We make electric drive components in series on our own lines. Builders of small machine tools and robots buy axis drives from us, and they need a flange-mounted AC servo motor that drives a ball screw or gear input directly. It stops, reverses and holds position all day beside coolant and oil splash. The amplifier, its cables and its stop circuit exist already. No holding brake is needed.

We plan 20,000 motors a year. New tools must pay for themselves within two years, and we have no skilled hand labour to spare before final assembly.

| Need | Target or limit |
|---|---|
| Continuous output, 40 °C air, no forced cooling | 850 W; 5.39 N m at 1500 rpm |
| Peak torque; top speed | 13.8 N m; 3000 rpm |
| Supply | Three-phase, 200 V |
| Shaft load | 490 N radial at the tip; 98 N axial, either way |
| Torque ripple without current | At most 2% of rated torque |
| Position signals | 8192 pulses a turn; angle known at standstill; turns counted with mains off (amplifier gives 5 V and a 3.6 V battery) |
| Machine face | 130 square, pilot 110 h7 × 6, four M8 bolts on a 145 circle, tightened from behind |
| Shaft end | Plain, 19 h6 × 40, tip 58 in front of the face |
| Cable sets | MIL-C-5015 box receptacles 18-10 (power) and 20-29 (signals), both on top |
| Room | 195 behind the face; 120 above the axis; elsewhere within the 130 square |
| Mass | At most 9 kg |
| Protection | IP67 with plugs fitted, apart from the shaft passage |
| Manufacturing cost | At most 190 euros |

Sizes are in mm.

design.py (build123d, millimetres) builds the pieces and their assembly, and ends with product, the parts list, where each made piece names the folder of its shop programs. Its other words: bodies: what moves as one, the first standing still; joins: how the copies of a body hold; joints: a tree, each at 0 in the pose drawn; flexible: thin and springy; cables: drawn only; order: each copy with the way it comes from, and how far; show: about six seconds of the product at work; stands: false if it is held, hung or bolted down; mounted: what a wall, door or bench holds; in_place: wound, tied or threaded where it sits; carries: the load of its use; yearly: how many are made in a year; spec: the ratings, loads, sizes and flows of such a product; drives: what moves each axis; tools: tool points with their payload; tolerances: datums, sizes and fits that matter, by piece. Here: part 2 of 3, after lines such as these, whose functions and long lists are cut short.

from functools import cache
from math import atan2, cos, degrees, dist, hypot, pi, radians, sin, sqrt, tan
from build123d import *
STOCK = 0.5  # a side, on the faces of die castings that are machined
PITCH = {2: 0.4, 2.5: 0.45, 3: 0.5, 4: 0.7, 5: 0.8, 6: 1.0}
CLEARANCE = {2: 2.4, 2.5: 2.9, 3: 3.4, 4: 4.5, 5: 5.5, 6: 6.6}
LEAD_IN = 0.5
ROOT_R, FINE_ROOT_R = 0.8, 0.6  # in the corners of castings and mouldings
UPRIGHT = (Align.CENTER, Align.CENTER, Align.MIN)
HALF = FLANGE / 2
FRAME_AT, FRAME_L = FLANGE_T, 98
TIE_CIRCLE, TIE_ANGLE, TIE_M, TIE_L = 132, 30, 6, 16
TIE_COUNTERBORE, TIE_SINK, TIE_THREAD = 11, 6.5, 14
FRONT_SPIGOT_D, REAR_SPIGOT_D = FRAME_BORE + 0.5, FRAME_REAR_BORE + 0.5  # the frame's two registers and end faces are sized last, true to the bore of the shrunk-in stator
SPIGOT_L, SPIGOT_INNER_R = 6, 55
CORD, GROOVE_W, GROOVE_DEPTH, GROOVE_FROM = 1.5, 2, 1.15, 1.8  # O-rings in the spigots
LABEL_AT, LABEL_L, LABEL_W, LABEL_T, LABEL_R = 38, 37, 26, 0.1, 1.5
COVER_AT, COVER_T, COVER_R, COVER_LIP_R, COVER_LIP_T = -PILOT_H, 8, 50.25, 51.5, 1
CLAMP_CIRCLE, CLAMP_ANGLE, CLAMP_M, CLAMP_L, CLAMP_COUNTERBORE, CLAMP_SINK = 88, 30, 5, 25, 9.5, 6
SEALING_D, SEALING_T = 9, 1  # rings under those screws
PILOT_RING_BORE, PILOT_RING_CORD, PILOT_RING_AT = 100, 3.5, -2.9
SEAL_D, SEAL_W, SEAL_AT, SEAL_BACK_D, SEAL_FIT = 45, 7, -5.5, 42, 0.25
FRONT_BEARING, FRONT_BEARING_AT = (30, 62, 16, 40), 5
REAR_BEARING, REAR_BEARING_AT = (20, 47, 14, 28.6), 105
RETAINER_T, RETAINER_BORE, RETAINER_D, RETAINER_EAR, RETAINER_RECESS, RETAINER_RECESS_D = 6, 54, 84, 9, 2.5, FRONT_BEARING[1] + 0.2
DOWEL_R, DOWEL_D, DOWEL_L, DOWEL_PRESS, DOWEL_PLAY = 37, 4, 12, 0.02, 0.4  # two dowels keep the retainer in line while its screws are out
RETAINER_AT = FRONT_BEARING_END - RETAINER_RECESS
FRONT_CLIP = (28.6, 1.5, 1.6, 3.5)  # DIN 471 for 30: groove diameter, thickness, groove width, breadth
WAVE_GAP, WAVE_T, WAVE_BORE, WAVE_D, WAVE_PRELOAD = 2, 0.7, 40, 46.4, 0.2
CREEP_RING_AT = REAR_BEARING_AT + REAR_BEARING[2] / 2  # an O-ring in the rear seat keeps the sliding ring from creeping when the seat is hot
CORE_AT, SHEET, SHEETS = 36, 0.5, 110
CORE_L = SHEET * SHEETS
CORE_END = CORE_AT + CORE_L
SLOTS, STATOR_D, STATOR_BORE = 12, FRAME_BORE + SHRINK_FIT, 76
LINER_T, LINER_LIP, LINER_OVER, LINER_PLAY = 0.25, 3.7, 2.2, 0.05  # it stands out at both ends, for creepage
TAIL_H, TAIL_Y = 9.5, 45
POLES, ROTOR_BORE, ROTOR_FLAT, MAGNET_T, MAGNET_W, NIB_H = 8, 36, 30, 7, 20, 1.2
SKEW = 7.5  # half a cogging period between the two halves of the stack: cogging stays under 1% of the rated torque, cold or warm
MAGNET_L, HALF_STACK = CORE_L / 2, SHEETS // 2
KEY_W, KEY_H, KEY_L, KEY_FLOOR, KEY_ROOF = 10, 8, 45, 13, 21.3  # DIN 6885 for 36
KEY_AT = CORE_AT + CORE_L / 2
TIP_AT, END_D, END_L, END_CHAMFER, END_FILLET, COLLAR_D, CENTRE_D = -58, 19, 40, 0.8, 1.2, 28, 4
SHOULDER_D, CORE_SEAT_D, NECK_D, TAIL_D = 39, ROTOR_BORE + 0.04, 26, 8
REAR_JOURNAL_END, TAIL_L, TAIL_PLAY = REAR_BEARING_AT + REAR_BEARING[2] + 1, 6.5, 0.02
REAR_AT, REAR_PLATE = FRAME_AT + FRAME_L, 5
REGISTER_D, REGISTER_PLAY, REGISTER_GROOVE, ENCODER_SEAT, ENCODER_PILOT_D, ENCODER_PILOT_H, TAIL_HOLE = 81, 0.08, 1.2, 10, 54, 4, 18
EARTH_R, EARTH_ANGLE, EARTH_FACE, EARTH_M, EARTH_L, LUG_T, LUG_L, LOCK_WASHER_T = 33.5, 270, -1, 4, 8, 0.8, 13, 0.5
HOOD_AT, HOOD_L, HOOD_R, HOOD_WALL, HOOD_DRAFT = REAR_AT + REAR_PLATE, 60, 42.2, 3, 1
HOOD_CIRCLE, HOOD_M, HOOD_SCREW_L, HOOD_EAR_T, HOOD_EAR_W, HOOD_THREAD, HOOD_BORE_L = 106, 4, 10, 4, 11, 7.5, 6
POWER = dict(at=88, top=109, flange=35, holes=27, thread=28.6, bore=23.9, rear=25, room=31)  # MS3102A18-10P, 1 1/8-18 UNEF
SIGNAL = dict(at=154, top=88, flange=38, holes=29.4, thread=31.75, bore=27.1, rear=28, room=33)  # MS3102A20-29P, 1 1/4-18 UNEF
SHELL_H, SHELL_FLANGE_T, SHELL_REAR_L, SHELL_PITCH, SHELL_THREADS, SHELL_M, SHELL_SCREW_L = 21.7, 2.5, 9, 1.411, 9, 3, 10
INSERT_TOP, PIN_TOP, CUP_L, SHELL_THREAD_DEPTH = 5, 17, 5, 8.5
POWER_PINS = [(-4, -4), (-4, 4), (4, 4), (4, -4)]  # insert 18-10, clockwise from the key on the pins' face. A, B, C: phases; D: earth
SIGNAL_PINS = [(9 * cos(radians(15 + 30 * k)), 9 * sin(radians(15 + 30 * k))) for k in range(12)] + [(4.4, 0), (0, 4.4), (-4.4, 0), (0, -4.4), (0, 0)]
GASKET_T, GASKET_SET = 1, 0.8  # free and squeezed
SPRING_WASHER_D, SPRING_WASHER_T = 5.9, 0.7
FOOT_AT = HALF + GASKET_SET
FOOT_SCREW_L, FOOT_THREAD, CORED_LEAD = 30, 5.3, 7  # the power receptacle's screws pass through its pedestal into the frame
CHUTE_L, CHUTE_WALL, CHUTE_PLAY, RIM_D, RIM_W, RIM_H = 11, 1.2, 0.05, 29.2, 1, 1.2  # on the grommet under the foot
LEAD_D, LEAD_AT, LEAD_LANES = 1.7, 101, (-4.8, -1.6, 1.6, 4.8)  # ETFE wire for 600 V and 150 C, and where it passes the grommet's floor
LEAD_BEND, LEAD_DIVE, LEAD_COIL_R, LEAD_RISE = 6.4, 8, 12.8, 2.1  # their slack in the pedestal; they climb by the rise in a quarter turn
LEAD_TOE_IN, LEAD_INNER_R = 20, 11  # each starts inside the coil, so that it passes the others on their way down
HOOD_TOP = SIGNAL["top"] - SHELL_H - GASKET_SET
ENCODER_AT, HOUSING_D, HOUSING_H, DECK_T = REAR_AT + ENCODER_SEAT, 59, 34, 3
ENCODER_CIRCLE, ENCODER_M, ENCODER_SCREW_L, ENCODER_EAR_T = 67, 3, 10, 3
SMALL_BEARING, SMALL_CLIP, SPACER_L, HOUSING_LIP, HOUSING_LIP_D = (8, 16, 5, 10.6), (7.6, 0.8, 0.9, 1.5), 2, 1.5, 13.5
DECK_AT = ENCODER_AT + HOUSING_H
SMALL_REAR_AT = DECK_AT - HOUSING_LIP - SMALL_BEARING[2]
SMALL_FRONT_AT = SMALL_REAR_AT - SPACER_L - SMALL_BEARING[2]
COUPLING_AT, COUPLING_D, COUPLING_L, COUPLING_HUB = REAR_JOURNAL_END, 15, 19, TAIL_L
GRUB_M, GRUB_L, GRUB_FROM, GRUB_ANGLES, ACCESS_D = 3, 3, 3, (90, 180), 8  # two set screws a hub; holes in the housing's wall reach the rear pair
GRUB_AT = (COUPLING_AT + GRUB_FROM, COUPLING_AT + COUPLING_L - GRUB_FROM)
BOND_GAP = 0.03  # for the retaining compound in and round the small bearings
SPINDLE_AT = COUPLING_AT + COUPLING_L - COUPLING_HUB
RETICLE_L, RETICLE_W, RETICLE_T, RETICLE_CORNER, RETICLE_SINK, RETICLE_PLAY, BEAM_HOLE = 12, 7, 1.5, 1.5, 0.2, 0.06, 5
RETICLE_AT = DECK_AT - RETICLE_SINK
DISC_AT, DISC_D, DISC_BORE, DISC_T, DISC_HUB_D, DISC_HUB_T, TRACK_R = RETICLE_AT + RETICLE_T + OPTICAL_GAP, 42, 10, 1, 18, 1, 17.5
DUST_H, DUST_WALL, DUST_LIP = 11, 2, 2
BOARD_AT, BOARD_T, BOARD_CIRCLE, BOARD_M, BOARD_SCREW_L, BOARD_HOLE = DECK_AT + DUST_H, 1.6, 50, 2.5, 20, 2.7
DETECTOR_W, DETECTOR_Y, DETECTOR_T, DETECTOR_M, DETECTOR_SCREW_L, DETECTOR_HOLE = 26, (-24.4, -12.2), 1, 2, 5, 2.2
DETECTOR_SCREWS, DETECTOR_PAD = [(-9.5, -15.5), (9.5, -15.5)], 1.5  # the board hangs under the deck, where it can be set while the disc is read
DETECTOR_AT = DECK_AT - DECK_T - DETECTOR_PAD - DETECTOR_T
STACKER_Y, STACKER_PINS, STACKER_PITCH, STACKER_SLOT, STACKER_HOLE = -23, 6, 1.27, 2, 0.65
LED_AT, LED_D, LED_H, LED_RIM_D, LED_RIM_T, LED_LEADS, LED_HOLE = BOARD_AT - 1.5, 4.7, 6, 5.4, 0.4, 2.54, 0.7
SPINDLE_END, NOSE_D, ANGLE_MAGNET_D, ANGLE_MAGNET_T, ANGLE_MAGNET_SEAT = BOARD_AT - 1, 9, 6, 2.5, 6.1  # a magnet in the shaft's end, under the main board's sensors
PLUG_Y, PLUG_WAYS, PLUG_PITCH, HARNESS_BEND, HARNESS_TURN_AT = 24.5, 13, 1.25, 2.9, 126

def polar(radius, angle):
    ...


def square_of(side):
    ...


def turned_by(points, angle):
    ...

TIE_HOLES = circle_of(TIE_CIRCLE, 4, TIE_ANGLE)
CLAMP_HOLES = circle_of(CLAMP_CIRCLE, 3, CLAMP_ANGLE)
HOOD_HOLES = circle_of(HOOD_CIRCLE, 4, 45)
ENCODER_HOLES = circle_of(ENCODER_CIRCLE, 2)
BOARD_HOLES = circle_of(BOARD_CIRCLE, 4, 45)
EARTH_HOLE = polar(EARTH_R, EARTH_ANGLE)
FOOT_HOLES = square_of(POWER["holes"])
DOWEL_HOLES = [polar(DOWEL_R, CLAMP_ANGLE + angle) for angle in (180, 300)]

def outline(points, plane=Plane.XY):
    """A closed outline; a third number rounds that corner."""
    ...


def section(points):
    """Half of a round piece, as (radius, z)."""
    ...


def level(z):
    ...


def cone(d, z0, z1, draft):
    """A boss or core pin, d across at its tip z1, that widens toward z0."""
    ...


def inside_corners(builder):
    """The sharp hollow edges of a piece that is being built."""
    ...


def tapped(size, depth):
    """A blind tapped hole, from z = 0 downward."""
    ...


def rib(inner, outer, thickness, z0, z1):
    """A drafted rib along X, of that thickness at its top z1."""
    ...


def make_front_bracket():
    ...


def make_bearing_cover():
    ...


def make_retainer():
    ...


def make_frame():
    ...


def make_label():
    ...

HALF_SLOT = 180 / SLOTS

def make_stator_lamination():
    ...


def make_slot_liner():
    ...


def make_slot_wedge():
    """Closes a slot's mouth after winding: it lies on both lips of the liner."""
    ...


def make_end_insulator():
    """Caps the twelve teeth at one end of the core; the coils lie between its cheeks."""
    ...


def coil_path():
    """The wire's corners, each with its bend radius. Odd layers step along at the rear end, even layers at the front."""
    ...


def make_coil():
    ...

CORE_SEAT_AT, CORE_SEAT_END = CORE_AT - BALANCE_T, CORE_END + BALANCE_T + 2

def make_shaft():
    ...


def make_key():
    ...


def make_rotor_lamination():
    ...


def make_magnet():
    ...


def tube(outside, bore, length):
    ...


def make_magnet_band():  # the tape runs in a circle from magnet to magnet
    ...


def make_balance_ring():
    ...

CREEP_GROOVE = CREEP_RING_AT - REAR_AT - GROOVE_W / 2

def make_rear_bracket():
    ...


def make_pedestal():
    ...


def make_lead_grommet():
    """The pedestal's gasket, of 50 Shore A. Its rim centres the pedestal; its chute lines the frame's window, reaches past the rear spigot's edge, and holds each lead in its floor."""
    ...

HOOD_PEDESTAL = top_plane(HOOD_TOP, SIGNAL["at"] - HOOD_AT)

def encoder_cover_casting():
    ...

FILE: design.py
def make_encoder_cover():
    r = REGISTER_D / 2
    with BuildPart() as cover:
        add(encoder_cover_casting())
        split(bisect_by=Plane.XY)
        split(bisect_by=HOOD_PEDESTAL, keep=Keep.BOTTOM)
        revolve(section([(0, 0), (r + LEAD_IN, 0), (r, LEAD_IN), (r, HOOD_BORE_L), (0, HOOD_BORE_L)]), Axis.Z, mode=Mode.SUBTRACT)
        with Locations(*HOOD_HOLES):
            Hole(CLEARANCE[HOOD_M] / 2, HOOD_EAR_T + 1)
        with Locations(*[HOOD_PEDESTAL.location * Pos(x, y) for x, y in square_of(SIGNAL["holes"])]):
            add(tapped(SHELL_M, SHELL_THREAD_DEPTH), mode=Mode.SUBTRACT)
    return cover.part


# ---------------------------------------------------------------- encoder

SMALL_SEAT_R, HUB_END = (SMALL_BEARING[1] + BOND_GAP) / 2, SMALL_FRONT_AT - ENCODER_AT
HOUSING_BORE_CUT = [(SMALL_SEAT_R + 0.3, HUB_END), (SMALL_SEAT_R, HUB_END + 0.3), (SMALL_SEAT_R, HOUSING_H - HOUSING_LIP), (HOUSING_LIP_D / 2, HOUSING_H - HOUSING_LIP), (HOUSING_LIP_D / 2, HOUSING_H)]
HOUSING_REGISTER_CUT = [(ENCODER_PILOT_D / 2 + LEAD_IN, 0), (ENCODER_PILOT_D / 2, LEAD_IN), (ENCODER_PILOT_D / 2, ENCODER_PILOT_H + 1)]
DECK_PILOT_R = HOUSING_D / 2 - 0.6
BOARD_BOSS_L = 9
STACKER_X = [(k - (STACKER_PINS - 1) / 2) * STACKER_PITCH for k in range(STACKER_PINS)]
STACKER_SPAN = STACKER_X[-1] - STACKER_X[0]


def radial(z, angle, radius):
    """A place beside the axis, with its Z outward."""
    return Plane((*polar(radius, angle), z), x_dir=(0, 0, 1), z_dir=(*polar(1, angle), 0)).location


@cache
def encoder_housing_casting():
    deck, under = HOUSING_H + STOCK, HOUSING_H - DECK_T
    with BuildPart() as casting:
        revolve(section([(ENCODER_PILOT_D / 2 - 0.4, -STOCK), (HOUSING_D / 2 + 0.5, -STOCK), (HOUSING_D / 2 - 0.1, deck), (HOUSING_LIP_D / 2 - STOCK, deck),
                         (HOUSING_LIP_D / 2 - STOCK - 0.15, HOUSING_H - HOUSING_LIP - STOCK), (SMALL_SEAT_R - 0.8, HOUSING_H - HOUSING_LIP - STOCK), (SMALL_SEAT_R - 0.3, HUB_END - STOCK),
                         (SMALL_SEAT_R + 2.7, HUB_END - STOCK), (SMALL_SEAT_R + 3.3, under, 1.5), (ENCODER_PILOT_D / 2 - 1.2, under, 1.5)]), Axis.Z)
        with BuildSketch(level(-STOCK)):
            SlotCenterToCenter(ENCODER_CIRCLE, 9)
            Circle(HOUSING_D / 2 - 1, mode=Mode.SUBTRACT)
        extrude(amount=ENCODER_EAR_T + STOCK, taper=3)
        with Locations(*BOARD_HOLES):
            add(cone(6, under + 1, HOUSING_H - BOARD_BOSS_L, 2))
        with Locations(*DETECTOR_SCREWS):
            add(cone(5, under + 1, under - DETECTOR_PAD, 5))
        fillet(inside_corners(casting), FINE_ROOT_R)
    return casting.part


def make_encoder_housing():
    with BuildPart() as housing:
        add(encoder_housing_casting())
        revolve(section([*HOUSING_REGISTER_CUT, (SMALL_SEAT_R + 5, ENCODER_PILOT_H + 1), (SMALL_SEAT_R + 5, HUB_END), *HOUSING_BORE_CUT, (DECK_PILOT_R - 0.3, HOUSING_H),
                         (DECK_PILOT_R, HOUSING_H - 0.3), (DECK_PILOT_R, HOUSING_H - DUST_LIP - 0.5), (40, HOUSING_H - DUST_LIP - 0.5), (40, 0)]), Axis.Z, mode=Mode.INTERSECT)
        with Locations(*ENCODER_HOLES):
            Hole(CLEARANCE[ENCODER_M] / 2, ENCODER_EAR_T + 1)
        with Locations(*[(x, y, HOUSING_H) for x, y in BOARD_HOLES]):
            Hole(BOARD_M / 2, BOARD_BOSS_L)
        with Locations(*[(x, y, HOUSING_H) for x, y in DETECTOR_SCREWS]):
            Hole(DETECTOR_M / 2, DECK_T + DETECTOR_PAD)
        # The reticle's seat with the hole for the beam, and the stacker's slot
        with BuildSketch(level(HOUSING_H)):
            with Locations((0, -TRACK_R)):
                RectangleRounded(RETICLE_L + RETICLE_PLAY, RETICLE_W + RETICLE_PLAY, RETICLE_CORNER)
        extrude(amount=-RETICLE_SINK, mode=Mode.SUBTRACT)
        with BuildSketch(level(HOUSING_H)):
            with Locations((0, -TRACK_R)):
                Circle(BEAM_HOLE / 2)
            with Locations((0, STACKER_Y)):
                SlotCenterToCenter(STACKER_SPAN, STACKER_SLOT)
        extrude(amount=-DECK_T - 1, mode=Mode.SUBTRACT)
        with Locations(*[radial(GRUB_AT[1] - ENCODER_AT, angle, HOUSING_D / 2 + 1) for angle in GRUB_ANGLES]):
            Hole(ACCESS_D / 2, 8)
    return housing.part


def spindle_profile():
    """(radius, station) of the encoder's shaft, from the coupling's end to the magnet's."""
    r, groove, groove_at, shoulder = (SMALL_BEARING[0] - BOND_GAP) / 2, SMALL_CLIP[0] / 2, SMALL_FRONT_AT - SMALL_CLIP[2], SMALL_REAR_AT + SMALL_BEARING[2]
    pilot, end, nose = DISC_BORE / 2 - 0.03, DISC_AT + DISC_T + 0.5, NOSE_D / 2
    return [(r - 0.3, SPINDLE_AT), (r, SPINDLE_AT + 0.3), (r, groove_at), (groove, groove_at), (groove, SMALL_FRONT_AT), (r, SMALL_FRONT_AT), (r, shoulder), (5, shoulder),
            (5, DISC_AT - DISC_HUB_T), (DISC_HUB_D / 2, DISC_AT - DISC_HUB_T), (DISC_HUB_D / 2, DISC_AT), (pilot, DISC_AT), (pilot, end), (nose, end + 1),
            (nose, SPINDLE_END - 0.3), (nose - 0.3, SPINDLE_END)]


def make_encoder_shaft():
    profile = [(r, z - SPINDLE_AT) for r, z in spindle_profile()]
    with BuildPart() as spindle:
        revolve(section([(0, 0), *profile, (0, profile[-1][1])]), Axis.Z)
        with Locations((0, 0, profile[-1][1])):
            Hole(ANGLE_MAGNET_SEAT / 2, ANGLE_MAGNET_T)
    return spindle.part


SPACER_D, SPACER_BORE = SMALL_BEARING[1] - 0.1, 14


def make_bearing_spacer():
    return tube(SPACER_D, SPACER_BORE, SPACER_L)


def make_reticle():
    """The fixed grating: four fields a quarter pitch apart, and the index."""
    with BuildPart() as reticle:
        with BuildSketch() as glass:
            Rectangle(RETICLE_L, RETICLE_W)
            chamfer(glass.vertices(), RETICLE_CORNER)
        extrude(amount=RETICLE_T)
    return reticle.part


def make_code_disc():
    return tube(DISC_D, DISC_BORE, DISC_T)


DUST_R = DECK_PILOT_R + 0.1 + DUST_WALL - 0.5
LED_SEAT = LED_AT - LED_RIM_T - DECK_AT


def make_dust_ring():
    """Closes the room between housing and main board; its roof holds the LED over the disc's track."""
    inside, roof = DECK_PILOT_R + 0.1, LED_SEAT - DUST_WALL
    with BuildPart() as ring:
        revolve(section([(inside + 0.3, -DUST_LIP), (DUST_R - 0.03, -DUST_LIP), (DUST_R, 0), (DUST_R - 0.2, DUST_H), (DUST_R - DUST_WALL, DUST_H), (DUST_R - DUST_WALL - 0.1, LED_SEAT),
                         (0, LED_SEAT), (0, roof), (DUST_R - DUST_WALL - 0.2, roof), (DUST_R - DUST_WALL, 0), (inside, 0), (inside + 0.02, 0.3 - DUST_LIP)]), Axis.Z)
        with Locations(*BOARD_HOLES):
            add([cone(5.4, roof + 1, z, 1) for z in (0, DUST_H)])
        with PolarLocations(0, 4, 45):
            add([rib(BOARD_CIRCLE / 2, DUST_R - 1, 3, roof + 1, z) for z in (0, DUST_H)])
        fillet([e for e in inside_corners(ring) if (e @ 0.5).Z > 1], FINE_ROOT_R)
        with Locations(*BOARD_HOLES):
            add(cone(BOARD_HOLE, DUST_H, 0, 0.6), mode=Mode.SUBTRACT)
        with BuildSketch(level(LED_SEAT)):
            Circle(NOSE_D / 2 + 1)
            with Locations((0, -TRACK_R)):
                Circle(LED_D / 2 + 0.06)
            with Locations((0, STACKER_Y)):
                SlotCenterToCenter(STACKER_SPAN, STACKER_SLOT)
        extrude(amount=-DUST_WALL, taper=1, mode=Mode.SUBTRACT)
    return ring.part


def detector_outline():
    (y0, y1), x = DETECTOR_Y, DETECTOR_W / 2
    return [(x, y1), (-x, y1), (-x, y0 + 5), (-x + 8, y0), (x - 8, y0), (x, y0 + 5)]


def make_detector_board():
    with BuildPart() as board:
        extrude(outline(detector_outline()), DETECTOR_T)
        with Locations(*DETECTOR_SCREWS):
            Hole(DETECTOR_HOLE / 2)
        with Locations(*[(x, STACKER_Y) for x in STACKER_X]):
            Hole(STACKER_HOLE / 2)
    return board.part


BOARD_D = 60


def make_main_board():
    with BuildPart() as board:
        Cylinder(BOARD_D / 2, BOARD_T, align=(Align.CENTER, Align.CENTER, Align.MIN))
        with Locations(*BOARD_HOLES):
            Hole(BOARD_HOLE / 2)
        with Locations(*[(x, STACKER_Y) for x in STACKER_X]):
            Hole(STACKER_HOLE / 2)
        with Locations(*[(side * LED_LEADS / 2, -TRACK_R) for side in (-1, 1)]):
            Hole(LED_HOLE / 2)
    return board.part


# ---------------------------------------------------------------- bought parts

def shank(size, length):
    return [(0, -length), (0.39 * size, -length), (size / 2, 0.11 * size - length), (size / 2, 0)]


def make_cap_screw(size, length):
    """ISO 4762."""
    head, key = {3: (5.5, 2.5), 4: (7, 3), 5: (8.5, 4), 6: (10, 5)}[size]
    with BuildPart() as screw:
        revolve(section([*shank(size, length), (head / 2, 0), (head / 2, 0.9 * size), (0.45 * head, size), (0, size)]), Axis.Z)
        with BuildSketch(level(size)):
            RegularPolygon(key / 2, 6, major_radius=False)
        extrude(amount=-0.55 * size, mode=Mode.SUBTRACT)
    return screw.part


def make_pan_screw(size, length):
    """ISO 7045."""
    head, height = {2: (4, 1.6), 2.5: (5, 2.1), 3: (5.6, 2.4), 4: (8, 3.1)}[size]
    with BuildPart() as screw:
        revolve(section([*shank(size, length), (head / 2, 0), (head / 2, 0.75 * height, 0.45 * height), (0.22 * head, height), (0, height)]), Axis.Z)
        with Locations((0, 0, height)):
            with PolarLocations(0, 2, angular_range=180):
                Box(0.52 * head, 0.13 * head, 1.1 * height, mode=Mode.SUBTRACT)
    return screw.part


def make_set_screw(size, length):
    """ISO 4026."""
    with BuildPart() as screw:
        revolve(section([*shank(size, length), (0, 0)]), Axis.Z)
        with BuildSketch():
            RegularPolygon(size / 4, 6, major_radius=False)
        extrude(amount=-0.6 * size, mode=Mode.SUBTRACT)
    return screw.part


def make_dowel():
    """ISO 2338."""
    with BuildPart() as dowel:
        Cylinder(DOWEL_D / 2, DOWEL_L, align=UPRIGHT)
        chamfer(dowel.edges().filter_by(GeomType.CIRCLE), 0.4)
    return dowel.part


def make_spring_washer():
    """JIS B 1251 for M3, pressed flat."""
    with BuildPart() as washer:
        add(tube(SPRING_WASHER_D, SHELL_M + 0.1, SPRING_WASHER_T))
        Box(SPRING_WASHER_D, 0.3, 4 * SPRING_WASHER_T, align=(Align.MIN, Align.CENTER, Align.CENTER), mode=Mode.SUBTRACT)
    return washer.part


def make_coupling():
    """Two aluminium hubs on a stainless bellows of five folds"""
    r, bore, start, end = COUPLING_D / 2, TAIL_D / 2, COUPLING_HUB, COUPLING_L - COUPLING_HUB
    pitch = (end - start) / 5.5
    folds = [(x, start + (k + part) * pitch) for k in range(5) for x, part in ((r - 2, 0.5), (r, 0.5), (r, 1), (r - 2, 1))]
    with BuildPart() as coupling:
        revolve(section([(bore + 0.5, 0), (r, 0), (r, start), (r - 2, start), *folds, (r - 2, end), (r, end), (r, COUPLING_L), (bore + 0.5, COUPLING_L), (bore, COUPLING_L - 0.5),
                         (bore, end), (r - 2.5, end), (r - 2.5, start), (bore, start), (bore, 0.5)]), Axis.Z)
        with Locations(*[radial(x - COUPLING_AT, angle, r) for x in GRUB_AT for angle in GRUB_ANGLES]):
            Hole(GRUB_M / 2, r - bore + 1)
    return coupling.part


def make_angle_magnet():
    with BuildPart() as magnet:
        Cylinder(ANGLE_MAGNET_D / 2, ANGLE_MAGNET_T, align=UPRIGHT)
        chamfer(magnet.edges().filter_by(GeomType.CIRCLE), 0.2)
    return magnet.part


def make_lock_washer():
    """DIN 6798 A for M4, pressed flat."""
    with BuildPart() as washer:
        add(tube(8, 4.3, LOCK_WASHER_T))
        with PolarLocations(4, 11):
            Box(2, 0.4, 4 * LOCK_WASHER_T, mode=Mode.SUBTRACT)
    return washer.part


def ball_row(bore, outside, width, play):
    """The room that the balls sweep."""
    with BuildPart() as row:
        with Locations((0, 0, width / 2)):
            Torus((bore + outside) / 4, 0.15 * (outside - bore) + play)
    return row.part


def make_inner_ring(bore, outside, width, land):
    r, edge = bore / 2, width / 25
    with BuildPart() as ring:
        revolve(section([(r, edge), (r + edge, 0), (land / 2, 0), (land / 2, width), (r + edge, width), (r, width - edge)]), Axis.Z)
        add(ball_row(bore, outside, width, 0.03), mode=Mode.SUBTRACT)
    return ring.part


def make_outer_ring(bore, outside, width, land):
    """With the balls and both seals, which stand back from its faces."""
    r, edge, rim = outside / 2, width / 25, (outside - 0.7 * (land - bore)) / 2
    with BuildPart() as ring:
        revolve(section([(land / 2 + 0.1, 0.3), (rim, 0.3), (rim, 0), (r - edge, 0), (r, edge), (r, width - edge), (r - edge, width), (rim, width), (rim, width - 0.3),
                         (land / 2 + 0.1, width - 0.3)]), Axis.Z)
        add(ball_row(bore, outside, width, 0))
    return ring.part


def make_circlip(groove, thickness, width, breadth):
    """DIN 471, as it sits in its groove."""
    lug = groove / 2 + 0.7 * breadth
    with BuildPart() as clip:
        with BuildSketch():
            with Locations((0, -0.2 * breadth)):
                Circle(groove / 2 + 0.8 * breadth)
            with Locations(*[(side * 0.85 * breadth, lug) for side in (-1, 1)]):
                Circle(0.62 * breadth)
                Circle(0.29 * breadth, mode=Mode.SUBTRACT)
            Circle(groove / 2, mode=Mode.SUBTRACT)
            with Locations((0, lug)):
                Rectangle(0.6 * breadth, 3 * breadth, mode=Mode.SUBTRACT)
        extrude(amount=thickness)
    return clip.part


def make_o_ring(bore, cord):
    with BuildPart() as ring:
        Torus((bore + cord) / 2, cord / 2)
    return ring.part


def make_spigot_ring(d):
    """Stretched into its groove, and squeezed by 23% in a bore of d."""
    return make_o_ring(d - GROOVE_DEPTH - CORD, CORD)


def make_oil_seal():
    """ISO 6194 lip seal; its open side, with the garter spring, faces the driven machine."""
    r, outside = COLLAR_D / 2, (SEAL_D + SEAL_FIT) / 2
    with BuildPart() as seal:
        revolve(section([(outside, 0.4), (outside, SEAL_W), (r + 0.8, SEAL_W), (r + 0.8, 3.5), (r - 0.2, 1.9), (r + 0.7, 0.6), (r + 3, 0.6, 0.8), (r + 3.2, 5, 0.8),
                         (outside - 2.6, 5, 0.8), (outside - 2.4, 0), (outside - 0.4, 0)]), Axis.Z)
    return seal.part


def make_wave_washer():
    """Three waves, 3.2 high when free: 130 N in its gap. It is drawn nearly as fitted"""
    rise = WAVE_GAP + WAVE_PRELOAD - WAVE_T
    with BuildPart() as washer:
        for half in (0, 180):
            for angle in range(half, half + 181, 10):
                with BuildSketch(Plane.XZ.rotated((0, 0, angle))):
                    with Locations(((WAVE_D + WAVE_BORE) / 4, WAVE_T / 2 + rise * (1 - cos(radians(3 * angle))) / 2)):
                        Rectangle((WAVE_D - WAVE_BORE) / 2, WAVE_T)
            loft(ruled=True)
    return washer.part


def make_receptacle(size):
    crest, root = size["thread"] / 2, size["thread"] / 2 - 0.8
    first = SHELL_H - 3 - SHELL_THREADS * SHELL_PITCH
    thread = [(r, first + (k + part) * SHELL_PITCH) for k in range(SHELL_THREADS) for r, part in ((root, 0.1), (crest, 0.45), (crest, 0.6), (root, 0.95))]
    with BuildPart() as shell:
        with BuildSketch():
            RectangleRounded(size["flange"], size["flange"], 4)
            with Locations(*square_of(size["holes"])):
                Circle(1.6, mode=Mode.SUBTRACT)
        extrude(amount=SHELL_FLANGE_T)
        revolve(section([(0, -SHELL_REAR_L), (size["rear"] / 2, -SHELL_REAR_L), (size["rear"] / 2, 1), (crest - 0.3, 1), (crest - 0.3, first - 0.4), *thread,
                         (crest - 0.2, SHELL_H - 2.6), (crest - 0.3, SHELL_H - 1.6), (root - 0.4, SHELL_H), (0, SHELL_H)]), Axis.Z)
        with Locations((0, 0, SHELL_H)):
            CounterBoreHole(size["rear"] / 2 - 1.5, size["bore"] / 2, SHELL_H - INSERT_TOP)
        with Locations((0, -size["bore"] / 2, INSERT_TOP)):  # the key that clocks the plug
            Box(1.6, 2, SHELL_H - INSERT_TOP - 1.5, align=UPRIGHT)
    return shell.part


def make_insert(size, pins, pin):
    with BuildPart() as insert:
        with BuildSketch(level(-SHELL_REAR_L)):
            Circle(size["rear"] / 2 - 1.5)
            with Locations(*pins):
                Circle(pin / 2, mode=Mode.SUBTRACT)
        extrude(amount=SHELL_REAR_L + INSERT_TOP)
    return insert.part


def make_contact(pin):
    """A pin with its solder cup."""
    with BuildPart() as contact:
        revolve(section([(0, -SHELL_REAR_L - CUP_L), (pin / 2 + 0.5, -SHELL_REAR_L - CUP_L), (pin / 2 + 0.5, -SHELL_REAR_L), (pin / 2, -SHELL_REAR_L), (pin / 2, PIN_TOP, 0.4 * pin), (0, PIN_TOP)]), Axis.Z)
    return contact.part


def make_receptacle_gasket(size):
    with BuildPart() as gasket:
        with BuildSketch():
            RectangleRounded(size["flange"], size["flange"], 4)
            Circle(size["rear"] / 2 + 0.2, mode=Mode.SUBTRACT)
            with Locations(*square_of(size["holes"])):
                Circle(CLEARANCE[SHELL_M] / 2, mode=Mode.SUBTRACT)
        extrude(amount=GASKET_T)
    return gasket.part


def make_earth_lug():
    """DIN 46234 ring terminal, M4."""
    with BuildPart() as lug:
        with BuildSketch():
            Circle(4)
            Rectangle(4, LUG_L, align=(Align.CENTER, Align.MIN))
            Circle(2.15, mode=Mode.SUBTRACT)
        extrude(amount=LUG_T)
        with Locations((0, LUG_L - 2.5, 2.05)):
            Cylinder(1.9, 5, rotation=(90, 0, 0))
    return lug.part


def make_led():
    """A TO-18 can, its lens toward -Z."""
    with BuildPart() as led:
        revolve(section([(0, 0), (LED_RIM_D / 2, 0), (LED_RIM_D / 2, -LED_RIM_T), (LED_D / 2, -LED_RIM_T), (LED_D / 2, -LED_H, 1.4), (0, -LED_H)]), Axis.Z)
        with Locations(*[(side * LED_LEADS / 2, 0) for side in (-1, 1)]):
            Cylinder(0.225, 4, align=UPRIGHT)
    return led.part


STACKER_PIN, STACKER_BODY_H, STACKER_OUT = 0.4, 1.4, 1


def make_stacker_pin():
    """Soldered through both boards."""
    with BuildPart() as pin:
        Box(STACKER_PIN, STACKER_PIN, BOARD_AT + BOARD_T - DETECTOR_AT + 2 * STACKER_OUT, align=UPRIGHT)
    return pin.part


def make_stacker_body():
    with BuildPart() as body:
        with BuildSketch():
            Rectangle(STACKER_PINS * STACKER_PITCH, 2.1)
            with Locations(*[(x, 0) for x in STACKER_X]):
                Rectangle(STACKER_PIN, STACKER_PIN, mode=Mode.SUBTRACT)
        extrude(amount=STACKER_BODY_H)
    return body.part


PLUG_W, PLUG_H, PLUG_OUT = (PLUG_WAYS - 1) * PLUG_PITCH + 2.5, 3.2, 5


def make_board_socket():
    with BuildPart() as socket:
        with Locations((0, 0.4)):
            Box(PLUG_W + 2, 4.1, PLUG_H + 1.05, align=UPRIGHT)
        with Locations((0, 2, 0.5)):
            Box(PLUG_W, 5, PLUG_H, align=UPRIGHT, mode=Mode.SUBTRACT)
    return socket.part


def make_harness_plug():
    with BuildPart() as plug:
        with Locations((0, -0.5, 0.5)):
            Box(PLUG_W, PLUG_OUT + 0.5, PLUG_H, align=(Align.CENTER, Align.MIN, Align.MIN))
    return plug.part


# ---------------------------------------------------------------- places

def station(x, spot=(0, 0), turn=0):
    """A place on the motor's axis, or beside it, with Z rearward."""
    return Plane((x, 0, HALF), x_dir=(0, 1, 0), z_dir=(1, 0, 0)).location * Pos(*spot) * Rot(0, 0, turn)


def on_top(x, height, spot=(0, 0)):
    return Location((x + spot[0], spot[1], HALF + height))


FLIP = Rot(0, 180, 0)
POWER_SEAT, SIGNAL_SEAT = POWER["top"] - SHELL_H, SIGNAL["top"] - SHELL_H
SQUEEZE = (GASKET_T - GASKET_SET) / 2
GROOVE_MIDDLE = GROOVE_FROM + GROOVE_W / 2
COIL_PLACES = [station(CORE_AT + CORE_L / 2, turn=k * 360 / SLOTS) for k in range(SLOTS)]
LUG_PLACE = station(REAR_AT + EARTH_FACE, EARTH_HOLE, EARTH_ANGLE - 180) * FLIP


def spot_on(place, point):
    return tuple((place * Pos(*point)).position)


def round_axis(x, radius, angle):
    return spot_on(station(x), polar(radius, angle))


def cable(d, finish, *points):
    """A wire that runs smoothly through the points."""
    legs = [Vector(b) - Vector(a) for a, b in zip(points, points[1:])]
    ways = [a / a.length**2 + b / b.length**2 for a, b in zip(legs, legs[1:])]
    ways = [ways[0].rotate(Axis((0, 0, 0), legs[0]), 180), *ways, ways[-1].rotate(Axis((0, 0, 0), legs[-1]), 180)]
    return {"d": d, "finish": finish, "through": [["stator", list(p), list(w.normalized())] for p, w in zip(points, ways)]}


def coil_start(k):
    return spot_on(COIL_PLACES[k % SLOTS], coil_path()[0][0])


def coil_end(k):
    return spot_on(COIL_PLACES[k % SLOTS], coil_path()[-1][0])


def behind_coil(k, angle, radius, rise):
    return round_axis(CORE_END + TAIL_H + rise, radius, 90 + k * 360 / SLOTS + angle)


def coil_link(k):
    """From the end of one coil to the start of the next in its phase, a quarter turn on."""
    return cable(1.8, "white plastic", coil_end(k), behind_coil(k, 19, 40.5, 0), behind_coil(k, 33, 36, 1), behind_coil(k, 52, 37.5, 2.8), behind_coil(k, 72, 41.5, 2.6), coil_start(k + 3))


def star_link(k):
    return cable(1.8, "white plastic", coil_end(k), behind_coil(k, 20, 47.5, 1.8), behind_coil(k, 27, 47.5, 2.3), behind_coil(k, 34, 47, 1.8), coil_end(k + 1))

def power_lead(pin, finish, *onward):
    """From a solder cup round the inside of the pedestal, and down through the grommet. The leads lie on one another; the lowest takes the first hole."""
    layer, cup = (pin - 1) % len(POWER_PINS), POWER_SEAT - SHELL_REAR_L - CUP_L
    first = 135 - 90 * layer
    reach, low, floor = dist(POWER_PINS[pin], (0, 0)), cup - LEAD_BEND, HALF - SQUEEZE - CHUTE_L
    x, y = LEAD_AT - POWER["at"], LEAD_LANES[layer]
    hole = 360 + degrees(atan2(y, x)) - first
    leave = hole - degrees(LEAD_DIVE / LEAD_COIL_R)

    def height(angle):
        return low + LEAD_RISE * (angle - 40) / 90

    def radius(angle):
        return LEAD_COIL_R if angle > 180 else LEAD_INNER_R

    drop = [(0, LEAD_BEND - u, cup - v) for u, v in (polar(LEAD_BEND, angle) for angle in range(0, 91, 30))]
    swing = [(u - LEAD_BEND, LEAD_BEND + v, height(45 + 0.75 * angle)) for angle in (30, 60, 90) for u, v in [polar(LEAD_BEND, angle)]]
    start = [(reach + u, v, h) for u, v, h in turned_by(drop + swing, LEAD_TOE_IN)]
    spiral = [(*polar(radius(angle), angle), height(angle)) for angle in range(145, round(leave) - 5, 45)]
    dive = [(*polar(radius(leave) + (hypot(x, y) - radius(leave)) * v / LEAD_DIVE, leave + (hole - leave) * v / LEAD_DIVE), height(leave) - LEAD_DIVE + u)
            for angle in (30, 60, 90) for u, v in [polar(LEAD_DIVE, angle)]]
    points = [*turned_by(start + spiral + dive, first), (x, y, floor + CHUTE_WALL), (x, y, floor)]
    return cable(LEAD_D, finish, *[(POWER["at"] + u, v, HALF + h) for u, v, h in points], *onward)


def signal_wire(way, pin, finish):
    """From the plug to a solder cup, in a loop that rolls under the cover: the cover draws back 90, which bares the plug and its latch."""
    x, y, top = BOARD_AT + BOARD_T + 0.5 + PLUG_H / 2, ((PLUG_WAYS - 1) / 2 - way) * PLUG_PITCH, HALF + PLUG_Y + PLUG_OUT
    cup = (SIGNAL["at"] + SIGNAL_PINS[pin][0], SIGNAL_PINS[pin][1], HALF + SIGNAL_SEAT - SHELL_REAR_L - CUP_L)
    low, high, out = top + HARNESS_BEND, top + 3 * HARNESS_BEND, SIGNAL["at"] - SIGNAL["room"] / 2 + 1
    over = [(x - HARNESS_BEND + u, y, top + v) for u, v in (polar(HARNESS_BEND, angle) for angle in range(0, 91, 30))]
    hairpin = [(HARNESS_TURN_AT + u, y, low + HARNESS_BEND + v) for u, v in (polar(HARNESS_BEND, angle) for angle in range(270, 89, -30))]
    loop = [*over, (x - 2 * HARNESS_BEND, y, low), (HARNESS_TURN_AT + HARNESS_BEND, y, low), *hairpin, (HARNESS_TURN_AT + HARNESS_BEND, y, high), (out - 2, y, high), (out, y, high)]
    return cable(0.8, finish + " plastic", *loop, (cup[0] - 0.25 * (cup[0] - out), (y + cup[1]) / 2, high + 4.5), (cup[0] - 0.2, cup[1], cup[2] - 3), cup)


def copies(name, count, first=1):
    return [f"{name}-{k}" for k in range(first, first + count)]


def put(names, way, travel):
    return {"put": [names] if isinstance(names, str) else names, "from": way, "travel": travel}


def made(folder, material, finish):
    return {"folder": folder, "material": material, "finish": finish}


def bought(name, finish, material, grams):
    return {"bought": name, "finish": finish, "material": material, "grams": grams}


def fit(radius, z, size, **more):
    """The limits of a round face about a piece's axis."""
    return {"at": [radius, 0, z], "size": size, **more}


if __name__ == "__main__":
    stator_lamination, rotor_lamination = make_stator_lamination(), make_rotor_lamination()
    liner, insulator, coil, magnet, balance_ring = make_slot_liner(), make_end_insulator(), make_coil(), make_magnet(), make_balance_ring()
    small_inner, small_outer = make_inner_ring(*SMALL_BEARING), make_outer_ring(*SMALL_BEARING)
    tie_screw, clamp_screw, hood_screw = make_cap_screw(TIE_M, TIE_L), make_cap_screw(CLAMP_M, CLAMP_L), make_cap_screw(HOOD_M, HOOD_SCREW_L)
    shell_screw, foot_screw, encoder_screw = make_pan_screw(SHELL_M, SHELL_SCREW_L), make_pan_screw(SHELL_M, FOOT_SCREW_L), make_cap_screw(ENCODER_M, ENCODER_SCREW_L)
    board_screw, detector_screw = make_pan_screw(BOARD_M, BOARD_SCREW_L), make_pan_screw(DETECTOR_M, DETECTOR_SCREW_L)
    sealing_ring, spring_washer, dowel, grub, wedge = tube(SEALING_D, CLAMP_M + 0.2, SEALING_T), make_spring_washer(), make_dowel(), make_set_screw(GRUB_M, GRUB_L), make_slot_wedge()
    power_contact, signal_contact, stacker_pin = make_contact(2.4), make_contact(1.6), make_stacker_pin()
    assembly = Compound(children=[
        station(FRAME_AT) * make_frame(),  # Frame-1
        on_top(LABEL_AT, HALF) * make_label(),  # Label-1
        station(0) * make_front_bracket(),  # Front bracket-1
        station(FRAME_AT + GROOVE_MIDDLE) * make_spigot_ring(FRONT_SPIGOT_D),  # Front O-ring-1
        station(COVER_AT) * make_bearing_cover(),  # Bearing cover-1
        station(PILOT_RING_AT) * make_o_ring(PILOT_RING_BORE, PILOT_RING_CORD),  # Pilot ring-1
        station(SEAL_AT) * make_oil_seal(),  # Oil seal-1
        station(RETAINER_AT) * make_retainer(),  # Bearing retainer-1
        *[station(RETAINER_AT + RETAINER_T - DOWEL_L, spot) * dowel for spot in DOWEL_HOLES],  # Retainer dowel
        *[station(COVER_AT + CLAMP_SINK, spot) * FLIP * sealing_ring for spot in CLAMP_HOLES],  # Sealing ring
        *[station(COVER_AT + CLAMP_SINK - SEALING_T, spot) * FLIP * clamp_screw for spot in CLAMP_HOLES],  # Retainer screw
        *[station(TIE_SINK, spot) * FLIP * tie_screw for spot in TIE_HOLES],  # Bracket screw
        *[station(HOOD_AT, spot) * tie_screw for spot in TIE_HOLES],  # Bracket screw
        *[station(CORE_AT + k * SHEET) * stator_lamination for k in range(SHEETS)],  # Stator lamination
        *[station(CORE_AT - LINER_OVER, turn=HALF_SLOT + k * 360 / SLOTS) * liner for k in range(SLOTS)],  # Slot liner
        *[station(CORE_AT - LINER_OVER, turn=HALF_SLOT + k * 360 / SLOTS) * wedge for k in range(SLOTS)],  # Slot wedge
        station(CORE_AT) * FLIP * insulator,  # End insulator-1
        station(CORE_END) * insulator,  # End insulator-2
        *[place * coil for place in COIL_PLACES],  # Coil
        station(TIP_AT) * make_shaft(),  # Shaft-1
        on_top(KEY_AT, KEY_FLOOR) * make_key(),  # Rotor key-1
        *[station(CORE_AT + k * SHEET, turn=SKEW / 2) * rotor_lamination for k in range(HALF_STACK)],  # Rotor lamination
        *[station(CORE_AT + (k + 1) * SHEET, turn=-SKEW / 2) * FLIP * rotor_lamination for k in range(HALF_STACK, SHEETS)],  # Rotor lamination
        *[station(CORE_AT + half * MAGNET_L, turn=k * 360 / POLES + (0.5 - half) * SKEW) * Pos(0, ROTOR_FLAT) * magnet for half in (0, 1) for k in range(POLES)],  # Magnet
        station(CORE_AT) * make_magnet_band(),  # Magnet band-1
        *[station(x) * balance_ring for x in (CORE_SEAT_AT, CORE_END)],  # Balance ring
        station(FRONT_BEARING_AT) * make_inner_ring(*FRONT_BEARING),  # Front bearing inner ring-1
        station(FRONT_BEARING_AT) * make_outer_ring(*FRONT_BEARING),  # Front bearing outer ring-1
        station(FRONT_BEARING_AT - FRONT_CLIP[1]) * make_circlip(*FRONT_CLIP),  # Shaft circlip-1
        station(REAR_BEARING_AT) * make_inner_ring(*REAR_BEARING),  # Rear bearing inner ring-1
        station(REAR_BEARING_AT) * make_outer_ring(*REAR_BEARING),  # Rear bearing outer ring-1
        station(REAR_BEARING_AT + REAR_BEARING[2] - WAVE_PRELOAD / 2) * make_wave_washer(),  # Wave washer-1
        station(REAR_AT) * make_rear_bracket(),  # Rear bracket-1
        station(REAR_AT - GROOVE_MIDDLE) * make_spigot_ring(REAR_SPIGOT_D),  # Rear O-ring-1
        station(CREEP_RING_AT) * make_o_ring(REAR_BEARING[1] + GROOVE_DEPTH - CORD, CORD),  # Bearing O-ring-1
        LUG_PLACE * make_earth_lug(),  # Earth lug-1
        station(REAR_AT + EARTH_FACE - LUG_T, EARTH_HOLE) * FLIP * make_lock_washer(),  # Earth washer-1
        station(REAR_AT + EARTH_FACE - LUG_T - LOCK_WASHER_T, EARTH_HOLE) * FLIP * make_pan_screw(EARTH_M, EARTH_L),  # Earth screw-1
        on_top(POWER["at"], HALF - SQUEEZE) * make_lead_grommet(),  # Lead grommet-1
        on_top(POWER["at"], FOOT_AT) * make_pedestal(),  # Power pedestal-1
        on_top(POWER["at"], POWER_SEAT - GASKET_SET - SQUEEZE) * make_receptacle_gasket(POWER),  # Power gasket-1
        on_top(POWER["at"], POWER_SEAT) * make_receptacle(POWER),  # Power receptacle-1
        on_top(POWER["at"], POWER_SEAT) * make_insert(POWER, POWER_PINS, 2.4),  # Power insert-1
        *[on_top(POWER["at"], POWER_SEAT, spot) * power_contact for spot in POWER_PINS],  # Power contact
        *[on_top(POWER["at"], POWER_SEAT + SHELL_FLANGE_T, spot) * spring_washer for spot in FOOT_HOLES],  # Pedestal washer
        *[on_top(POWER["at"], POWER_SEAT + SHELL_FLANGE_T + SPRING_WASHER_T, spot) * foot_screw for spot in FOOT_HOLES],  # Pedestal screw
        station(COUPLING_AT) * make_coupling(),  # Bellows coupling-1
        *[station(0) * radial(x, angle, (TAIL_D - play) / 2 + GRUB_L) * grub for x, play in zip(GRUB_AT, (TAIL_PLAY, BOND_GAP)) for angle in GRUB_ANGLES],  # Coupling screw
        station(ENCODER_AT) * make_encoder_housing(),  # Encoder housing-1
        *[station(ENCODER_AT + ENCODER_EAR_T, spot) * encoder_screw for spot in ENCODER_HOLES],  # Encoder screw
        station(SPINDLE_AT) * make_encoder_shaft(),  # Encoder shaft-1
        *[station(x) * small_inner for x in (SMALL_FRONT_AT, SMALL_REAR_AT)],  # Encoder bearing inner ring
        *[station(x) * small_outer for x in (SMALL_FRONT_AT, SMALL_REAR_AT)],  # Encoder bearing outer ring
        station(SMALL_REAR_AT - SPACER_L) * make_bearing_spacer(),  # Bearing spacer-1
        station(SMALL_FRONT_AT - SMALL_CLIP[1]) * make_circlip(*SMALL_CLIP),  # Encoder circlip-1
        station(DISC_AT) * make_code_disc(),  # Code disc-1
        station(SPINDLE_END - ANGLE_MAGNET_T) * make_angle_magnet(),  # Angle magnet-1
        station(RETICLE_AT, (0, -TRACK_R)) * make_reticle(),  # Reticle-1
        station(DETECTOR_AT) * make_detector_board(),  # Detector board-1
        *[station(DETECTOR_AT, spot) * FLIP * detector_screw for spot in DETECTOR_SCREWS],  # Detector screw
        *[station(DETECTOR_AT - STACKER_OUT, (x, STACKER_Y)) * stacker_pin for x in STACKER_X],  # Stacker contact
        station(DETECTOR_AT + DETECTOR_T, (0, STACKER_Y)) * make_stacker_body(),  # Stacker body-1
        station(DECK_AT) * make_dust_ring(),  # Dust ring-1
        station(LED_AT, (0, -TRACK_R)) * make_led(),  # LED-1
        station(BOARD_AT) * make_main_board(),  # Main board-1
        *[station(BOARD_AT + BOARD_T, spot) * board_screw for spot in BOARD_HOLES],  # Board screw
        station(BOARD_AT + BOARD_T, (0, PLUG_Y)) * make_board_socket(),  # Board socket-1
        station(BOARD_AT + BOARD_T, (0, PLUG_Y)) * make_harness_plug(),  # Harness plug-1
        station(HOOD_AT + REGISTER_GROOVE + GROOVE_W / 2) * make_spigot_ring(REGISTER_D),  # Cover O-ring-1
        station(HOOD_AT) * make_encoder_cover(),  # Encoder cover-1
        *[station(HOOD_AT + HOOD_EAR_T, spot) * hood_screw for spot in HOOD_HOLES],  # Cover screw
        on_top(SIGNAL["at"], HOOD_TOP - SQUEEZE) * make_receptacle_gasket(SIGNAL),  # Signal gasket-1
        on_top(SIGNAL["at"], SIGNAL_SEAT) * make_receptacle(SIGNAL),  # Signal receptacle-1
        on_top(SIGNAL["at"], SIGNAL_SEAT) * make_insert(SIGNAL, SIGNAL_PINS, 1.6),  # Signal insert-1
        *[on_top(SIGNAL["at"], SIGNAL_SEAT, spot) * signal_contact for spot in SIGNAL_PINS],  # Signal contact
        *[on_top(SIGNAL["at"], SIGNAL_SEAT + SHELL_FLANGE_T, spot) * shell_screw for spot in square_of(SIGNAL["holes"])],  # Receptacle screw
    ])

FRONT, REAR, ABOVE, BESIDE = [-1, 0, 0], [1, 0, 0], [0, 0, 1], [0, -1, 0]
STATOR_SHEETS, ROTOR_SHEETS = copies("Stator lamination", SHEETS), copies("Rotor lamination", SHEETS)
COILS, LINERS, WEDGES, MAGNETS = copies("Coil", SLOTS), copies("Slot liner", SLOTS), copies("Slot wedge", SLOTS), copies("Magnet", 2 * POLES)
POWER_PARTS = ["Power receptacle-1", "Power insert-1", *copies("Power contact", len(POWER_PINS))]
SIGNAL_PARTS = ["Signal receptacle-1", "Signal insert-1", *copies("Signal contact", len(SIGNAL_PINS))]
FRONT_UNIT, SMALL_UNIT = "ball bearing 6206-2RS, 30 x 62 x 16", "BEARING 688"
POWER_UNIT, SIGNAL_UNIT = "box receptacle MS3102A18-10P, 4 pins, 500 V 23 A", "box receptacle MS3102A20-29P, 17 pins"
STACKER_UNIT, STACKER_CONTACTS = "board-to-board pin header 1 x 6, 1.27 mm pitch, 20 mm pins", copies("Stacker contact", STACKER_PINS)
SPIGOT_LANDS = (GROOVE_FROM / 2, (GROOVE_FROM + GROOVE_W + SPIGOT_L) / 2)
REAR_SEAT_LANDS = (CREEP_GROOVE - GROOVE_W, CREEP_GROOVE + 2 * GROOVE_W)
HARNESS = [(2, "red"), (3, "black"), (4, "blue"), (1, "white"), (5, "yellow"), (0, "white"), (12, "green"), (6, "white"), (11, "violet"), (7, "white"), (10, "orange"), (8, "grey"), (9, "green")]

product = {
    "name": "AC servo motor, 850 W, 130 mm flange",
    "yearly": 20000,
    "pieces": {
        "Frame": made("frame", "aluminium 6063-T6", "black paint"),
        "Front bracket": made("front_bracket", "aluminium A380", "aluminium"),
        "Bearing cover": made("bearing_cover", "aluminium A380", "aluminium"),
        "Bearing retainer": made("bearing_retainer", "structural steel S355", "zinc steel"),
        "Rear bracket": made("rear_bracket", "aluminium A380", "black paint"),
        "Power pedestal": made("power_pedestal", "aluminium A380", "black paint"),
        "Encoder cover": made("encoder_cover", "aluminium A380", "black paint"),
        "Label": made("label", "PET", "white plastic"),
        "Stator lamination": made("stator_lamination", "electrical steel M400-50A", "steel"),
        "Slot liner": made("slot_liner", "PET", "#e8e2cc plastic"),
        "Slot wedge": made("slot_wedge", "PET", "#e8e2cc plastic"),
        "End insulator": made("end_insulator", "PBT-GF30 V0", "#d8c888 plastic"),
        "Coil": {**made("coil", "copper", "copper"), "flexible": True},
        "Shaft": made("shaft", "steel C45", "steel"),
        "Rotor lamination": made("rotor_lamination", "electrical steel M400-50A", "steel"),
        "Balance ring": made("balance_ring", "aluminium 5052-H32", "aluminium"),
        "Lead grommet": made("lead_grommet", "rubber NBR", "black rubber"),
        "Encoder housing": made("encoder_housing", "aluminium A380", "aluminium"),
        "Encoder shaft": made("encoder_shaft", "stainless steel 303", "stainless steel"),
        "Bearing spacer": made("bearing_spacer", "aluminium 6061-T6", "aluminium"),
        "Dust ring": made("dust_ring", "PBT-GF30", "black plastic"),
        "Detector board": made("detector_board", "FR4", "green plastic"),
        "Main board": made("main_board", "FR4", "green plastic"),
        "Magnet": bought(f"NdFeB N42SH segment magnet {MAGNET_L:g} x {MAGNET_W} x {MAGNET_T}, nickel plated", "nickel", "NdFeB", 27),  # magnetised on the finished rotor, north and south in turn
        "Magnet band": bought("resin-impregnated glass-fibre banding tape, 0.3 mm", "#cdb98a plastic", "glass fibre", 7),
        "Rotor key": bought(f"parallel key DIN 6885 A {KEY_W} x {KEY_H} x {KEY_L}", "steel", "steel C45", 27),
        "Front bearing inner ring": bought(FRONT_UNIT, "steel", "bearing steel 100Cr6", 60),
        "Front bearing outer ring": bought(FRONT_UNIT, "steel", "bearing steel 100Cr6", 140),
        "Rear bearing inner ring": {"bought": "BEARING 6204"},
        "Rear bearing outer ring": {"bought": "BEARING 6204"},
        "Encoder bearing inner ring": {"bought": SMALL_UNIT},
        "Encoder bearing outer ring": {"bought": SMALL_UNIT},
        "Shaft circlip": {**bought("circlip DIN 471 30 x 1.5", "blackened steel", "spring steel", 3.3), "flexible": True},
        "Encoder circlip": {**bought("circlip DIN 471 8 x 0.8", "blackened steel", "spring steel", 0.2), "flexible": True},
        "Wave washer": {**bought("wave spring washer for a 47 mm bearing seat, 46.4 x 40 x 0.7, 3.2 high", "blackened steel", "spring steel", 2.4), "flexible": True},
        "Oil seal": bought("radial shaft seal ISO 6194 28 x 45 x 7 NBR", "black rubber", "rubber NBR", 12),
        "Pilot ring": {"bought": f"ORING {PILOT_RING_BORE}x{PILOT_RING_CORD}", "finish": "black rubber", "material": "rubber NBR"},
        "Front O-ring": {"bought": "ORING 115x1.5", "material": "rubber NBR"},
        "Rear O-ring": {"bought": "ORING 114x1.5", "material": "rubber NBR"},
        "Cover O-ring": {"bought": "ORING 78x1.5", "material": "rubber NBR"},
        "Bearing O-ring": {"bought": f"ORING {REAR_BEARING[1]}x{CORD}", "material": "rubber NBR"},
        "Sealing ring": bought(f"sealing ring DIN 7603 A {CLAMP_M} x {SEALING_D} x {SEALING_T}", "aluminium", "aluminium", 0.1),
        "Power receptacle": bought(POWER_UNIT, "#34362c paint", "aluminium", 17),
        "Power insert": bought(POWER_UNIT, "black plastic", "bakelite", 7),
        "Power contact": bought(POWER_UNIT, "silver", "brass", 1.4),
        "Power gasket": bought("flange gasket for a size 18 receptacle", "black rubber", "rubber NBR", 0.8),
        "Signal receptacle": bought(SIGNAL_UNIT, "#34362c paint", "aluminium", 20),
        "Signal insert": bought(SIGNAL_UNIT, "black plastic", "bakelite", 9),
        "Signal contact": bought(SIGNAL_UNIT, "silver", "brass", 0.7),
        "Signal gasket": bought("flange gasket for a size 20 receptacle", "black rubber", "rubber NBR", 0.9),
        "Earth lug": bought("ring terminal DIN 46234 4-2.5", "tin", "copper", 1),
        "Earth washer": bought("serrated lock washer DIN 6798 A 4.3", "zinc steel", "spring steel", 0.15),
        "Pedestal washer": bought("spring washer JIS B 1251 M3, captive on its screw", "blackened steel", "spring steel", 0.1),
        "Bellows coupling": {**bought(f"backlash-free metal bellows coupling {COUPLING_D} x {COUPLING_L}, bores {TAIL_D}, 0.5 N m, 0.15 mm offset, 0.4 mm end float", "aluminium", "aluminium", 5),
                             "threads": [{"male": False, "d": GRUB_M, "pitch": PITCH[GRUB_M], "from": [*polar(COUPLING_D / 2, angle), x - COUPLING_AT], "to": [*polar(TAIL_D / 2, angle), x - COUPLING_AT]}
                                         for x in GRUB_AT for angle in GRUB_ANGLES]},
        "Code disc": bought("glass code disc 42 x 10 x 1, 2048 lines with index", "clear", "glass", 3.3),  # the detector makes 8192 pulses of them
        "Reticle": bought(f"glass reticle {RETICLE_L} x {RETICLE_W} x {RETICLE_T}, matched to the code disc", "clear", "glass", 0.3),
        "LED": bought("collimated point-source infrared LED, TO-18, 850 nm, 50 mA, 125 C", "nickel", "steel", 0.4),
        "Angle magnet": bought(f"NdFeB N35H disc magnet {ANGLE_MAGNET_D} x {ANGLE_MAGNET_T}, magnetised across", "nickel", "NdFeB", 0.5),
        "Stacker contact": bought(STACKER_UNIT, "gold", "brass", 0.02),
        "Stacker body": bought(STACKER_UNIT, "black plastic", "PA6", 0.04),
        "Board socket": bought("socket JST SM13B-GHS-TB", "white plastic", "PA6", 0.4),
        "Harness plug": bought("keyed plug JST GHR-13V-S", "white plastic", "PA6", 0.3),
        "Retainer dowel": {"bought": f"ISO2338 {DOWEL_D}x{DOWEL_L}"},
        # Every screw but the earth screw is set with medium-strength threadlocker.
        "Coupling screw": {"bought": f"ISO4026 M{GRUB_M}x{GRUB_L}"},
        "Bracket screw": {"bought": f"ISO4762 M{TIE_M}x{TIE_L}", "finish": "blackened steel"},
        "Retainer screw": {"bought": f"ISO4762 M{CLAMP_M}x{CLAMP_L}", "finish": "blackened steel"},
        "Cover screw": {"bought": f"ISO4762 M{HOOD_M}x{HOOD_SCREW_L}", "finish": "blackened steel"},
        "Encoder screw": {"bought": f"ISO4762 M{ENCODER_M}x{ENCODER_SCREW_L}"},
        "Receptacle screw": {"bought": f"ISO7045 M{SHELL_M}x{SHELL_SCREW_L}", "finish": "zinc steel"},
        "Pedestal screw": {"bought": f"ISO7045 M{SHELL_M}x{FOOT_SCREW_L}", "finish": "zinc steel"},
        "Earth screw": {"bought": f"ISO7045 M{EARTH_M}x{EARTH_L}"},
        "Board screw": {"bought": f"ISO7045 M{BOARD_M}x{BOARD_SCREW_L}"},
        "Detector screw": {"bought": f"ISO7045 M{DETECTOR_M}x{DETECTOR_SCREW_L}"},
    },
    "bodies": {
        "stator": ["Frame-1"],
        # The balls are drawn with the outer rings
        "rotor": ["Shaft-1", "Rotor key-1", *ROTOR_SHEETS, *MAGNETS, "Magnet band-1", *copies("Balance ring", 2), "Front bearing inner ring-1", "Rear bearing inner ring-1", "Shaft circlip-1",
                  "Bellows coupling-1", *copies("Coupling screw", 4), "Encoder shaft-1", *copies("Encoder bearing inner ring", 2), "Encoder circlip-1", "Code disc-1", "Angle magnet-1"],
    },
    "joins": [
        *[[a, b, "glue"] for stack in (STATOR_SHEETS, ROTOR_SHEETS) for a, b in zip(stack, stack[1:])],  # bonding varnish
        *[[sheet, "Frame-1", "press"] for sheet in STATOR_SHEETS],
        *[[ring, "Shaft-1", "press"] for ring in (*ROTOR_SHEETS, *copies("Balance ring", 2), "Front bearing inner ring-1", "Rear bearing inner ring-1")],
        *[[magnet, ROTOR_SHEETS[k // POLES * HALF_STACK + HALF_STACK // 2], "glue"] for k, magnet in enumerate(MAGNETS)],
        *[["Magnet band-1", magnet, "glue"] for magnet in MAGNETS],
        *[[coil, insulator, "glue"] for coil in COILS for insulator in copies("End insulator", 2)],  # impregnating varnish
        *[[liner, STATOR_SHEETS[SHEETS // 2], "glue"] for liner in LINERS],
        *[[wedge, liner, "glue"] for wedge, liner in zip(WEDGES, LINERS)],  # impregnating varnish
        *[[dowel, "Bearing retainer-1", "press"] for dowel in copies("Retainer dowel", 2)],
        ["Shaft circlip-1", "Shaft-1", "snap"],
        ["Encoder circlip-1", "Encoder shaft-1", "snap"],
        ["Oil seal-1", "Bearing cover-1", "press"],
        ["Label-1", "Frame-1", "glue"],
        *[[ring, "Encoder shaft-1", "glue"] for ring in copies("Encoder bearing inner ring", 2)],  # retaining compound, cured under preload
        *[[ring, "Encoder housing-1", "glue"] for ring in copies("Encoder bearing outer ring", 2)],
        ["Code disc-1", "Encoder shaft-1", "glue"],
        ["Angle magnet-1", "Encoder shaft-1", "glue"],
        ["Reticle-1", "Encoder housing-1", "glue"],
        *[[pin, board, "solder"] for pin in STACKER_CONTACTS for board in ("Detector board-1", "Main board-1")],
        ["LED-1", "Main board-1", "solder"],
        ["Board socket-1", "Main board-1", "solder"],
        ["Harness plug-1", "Board socket-1", "press"],  # it latches
    ],
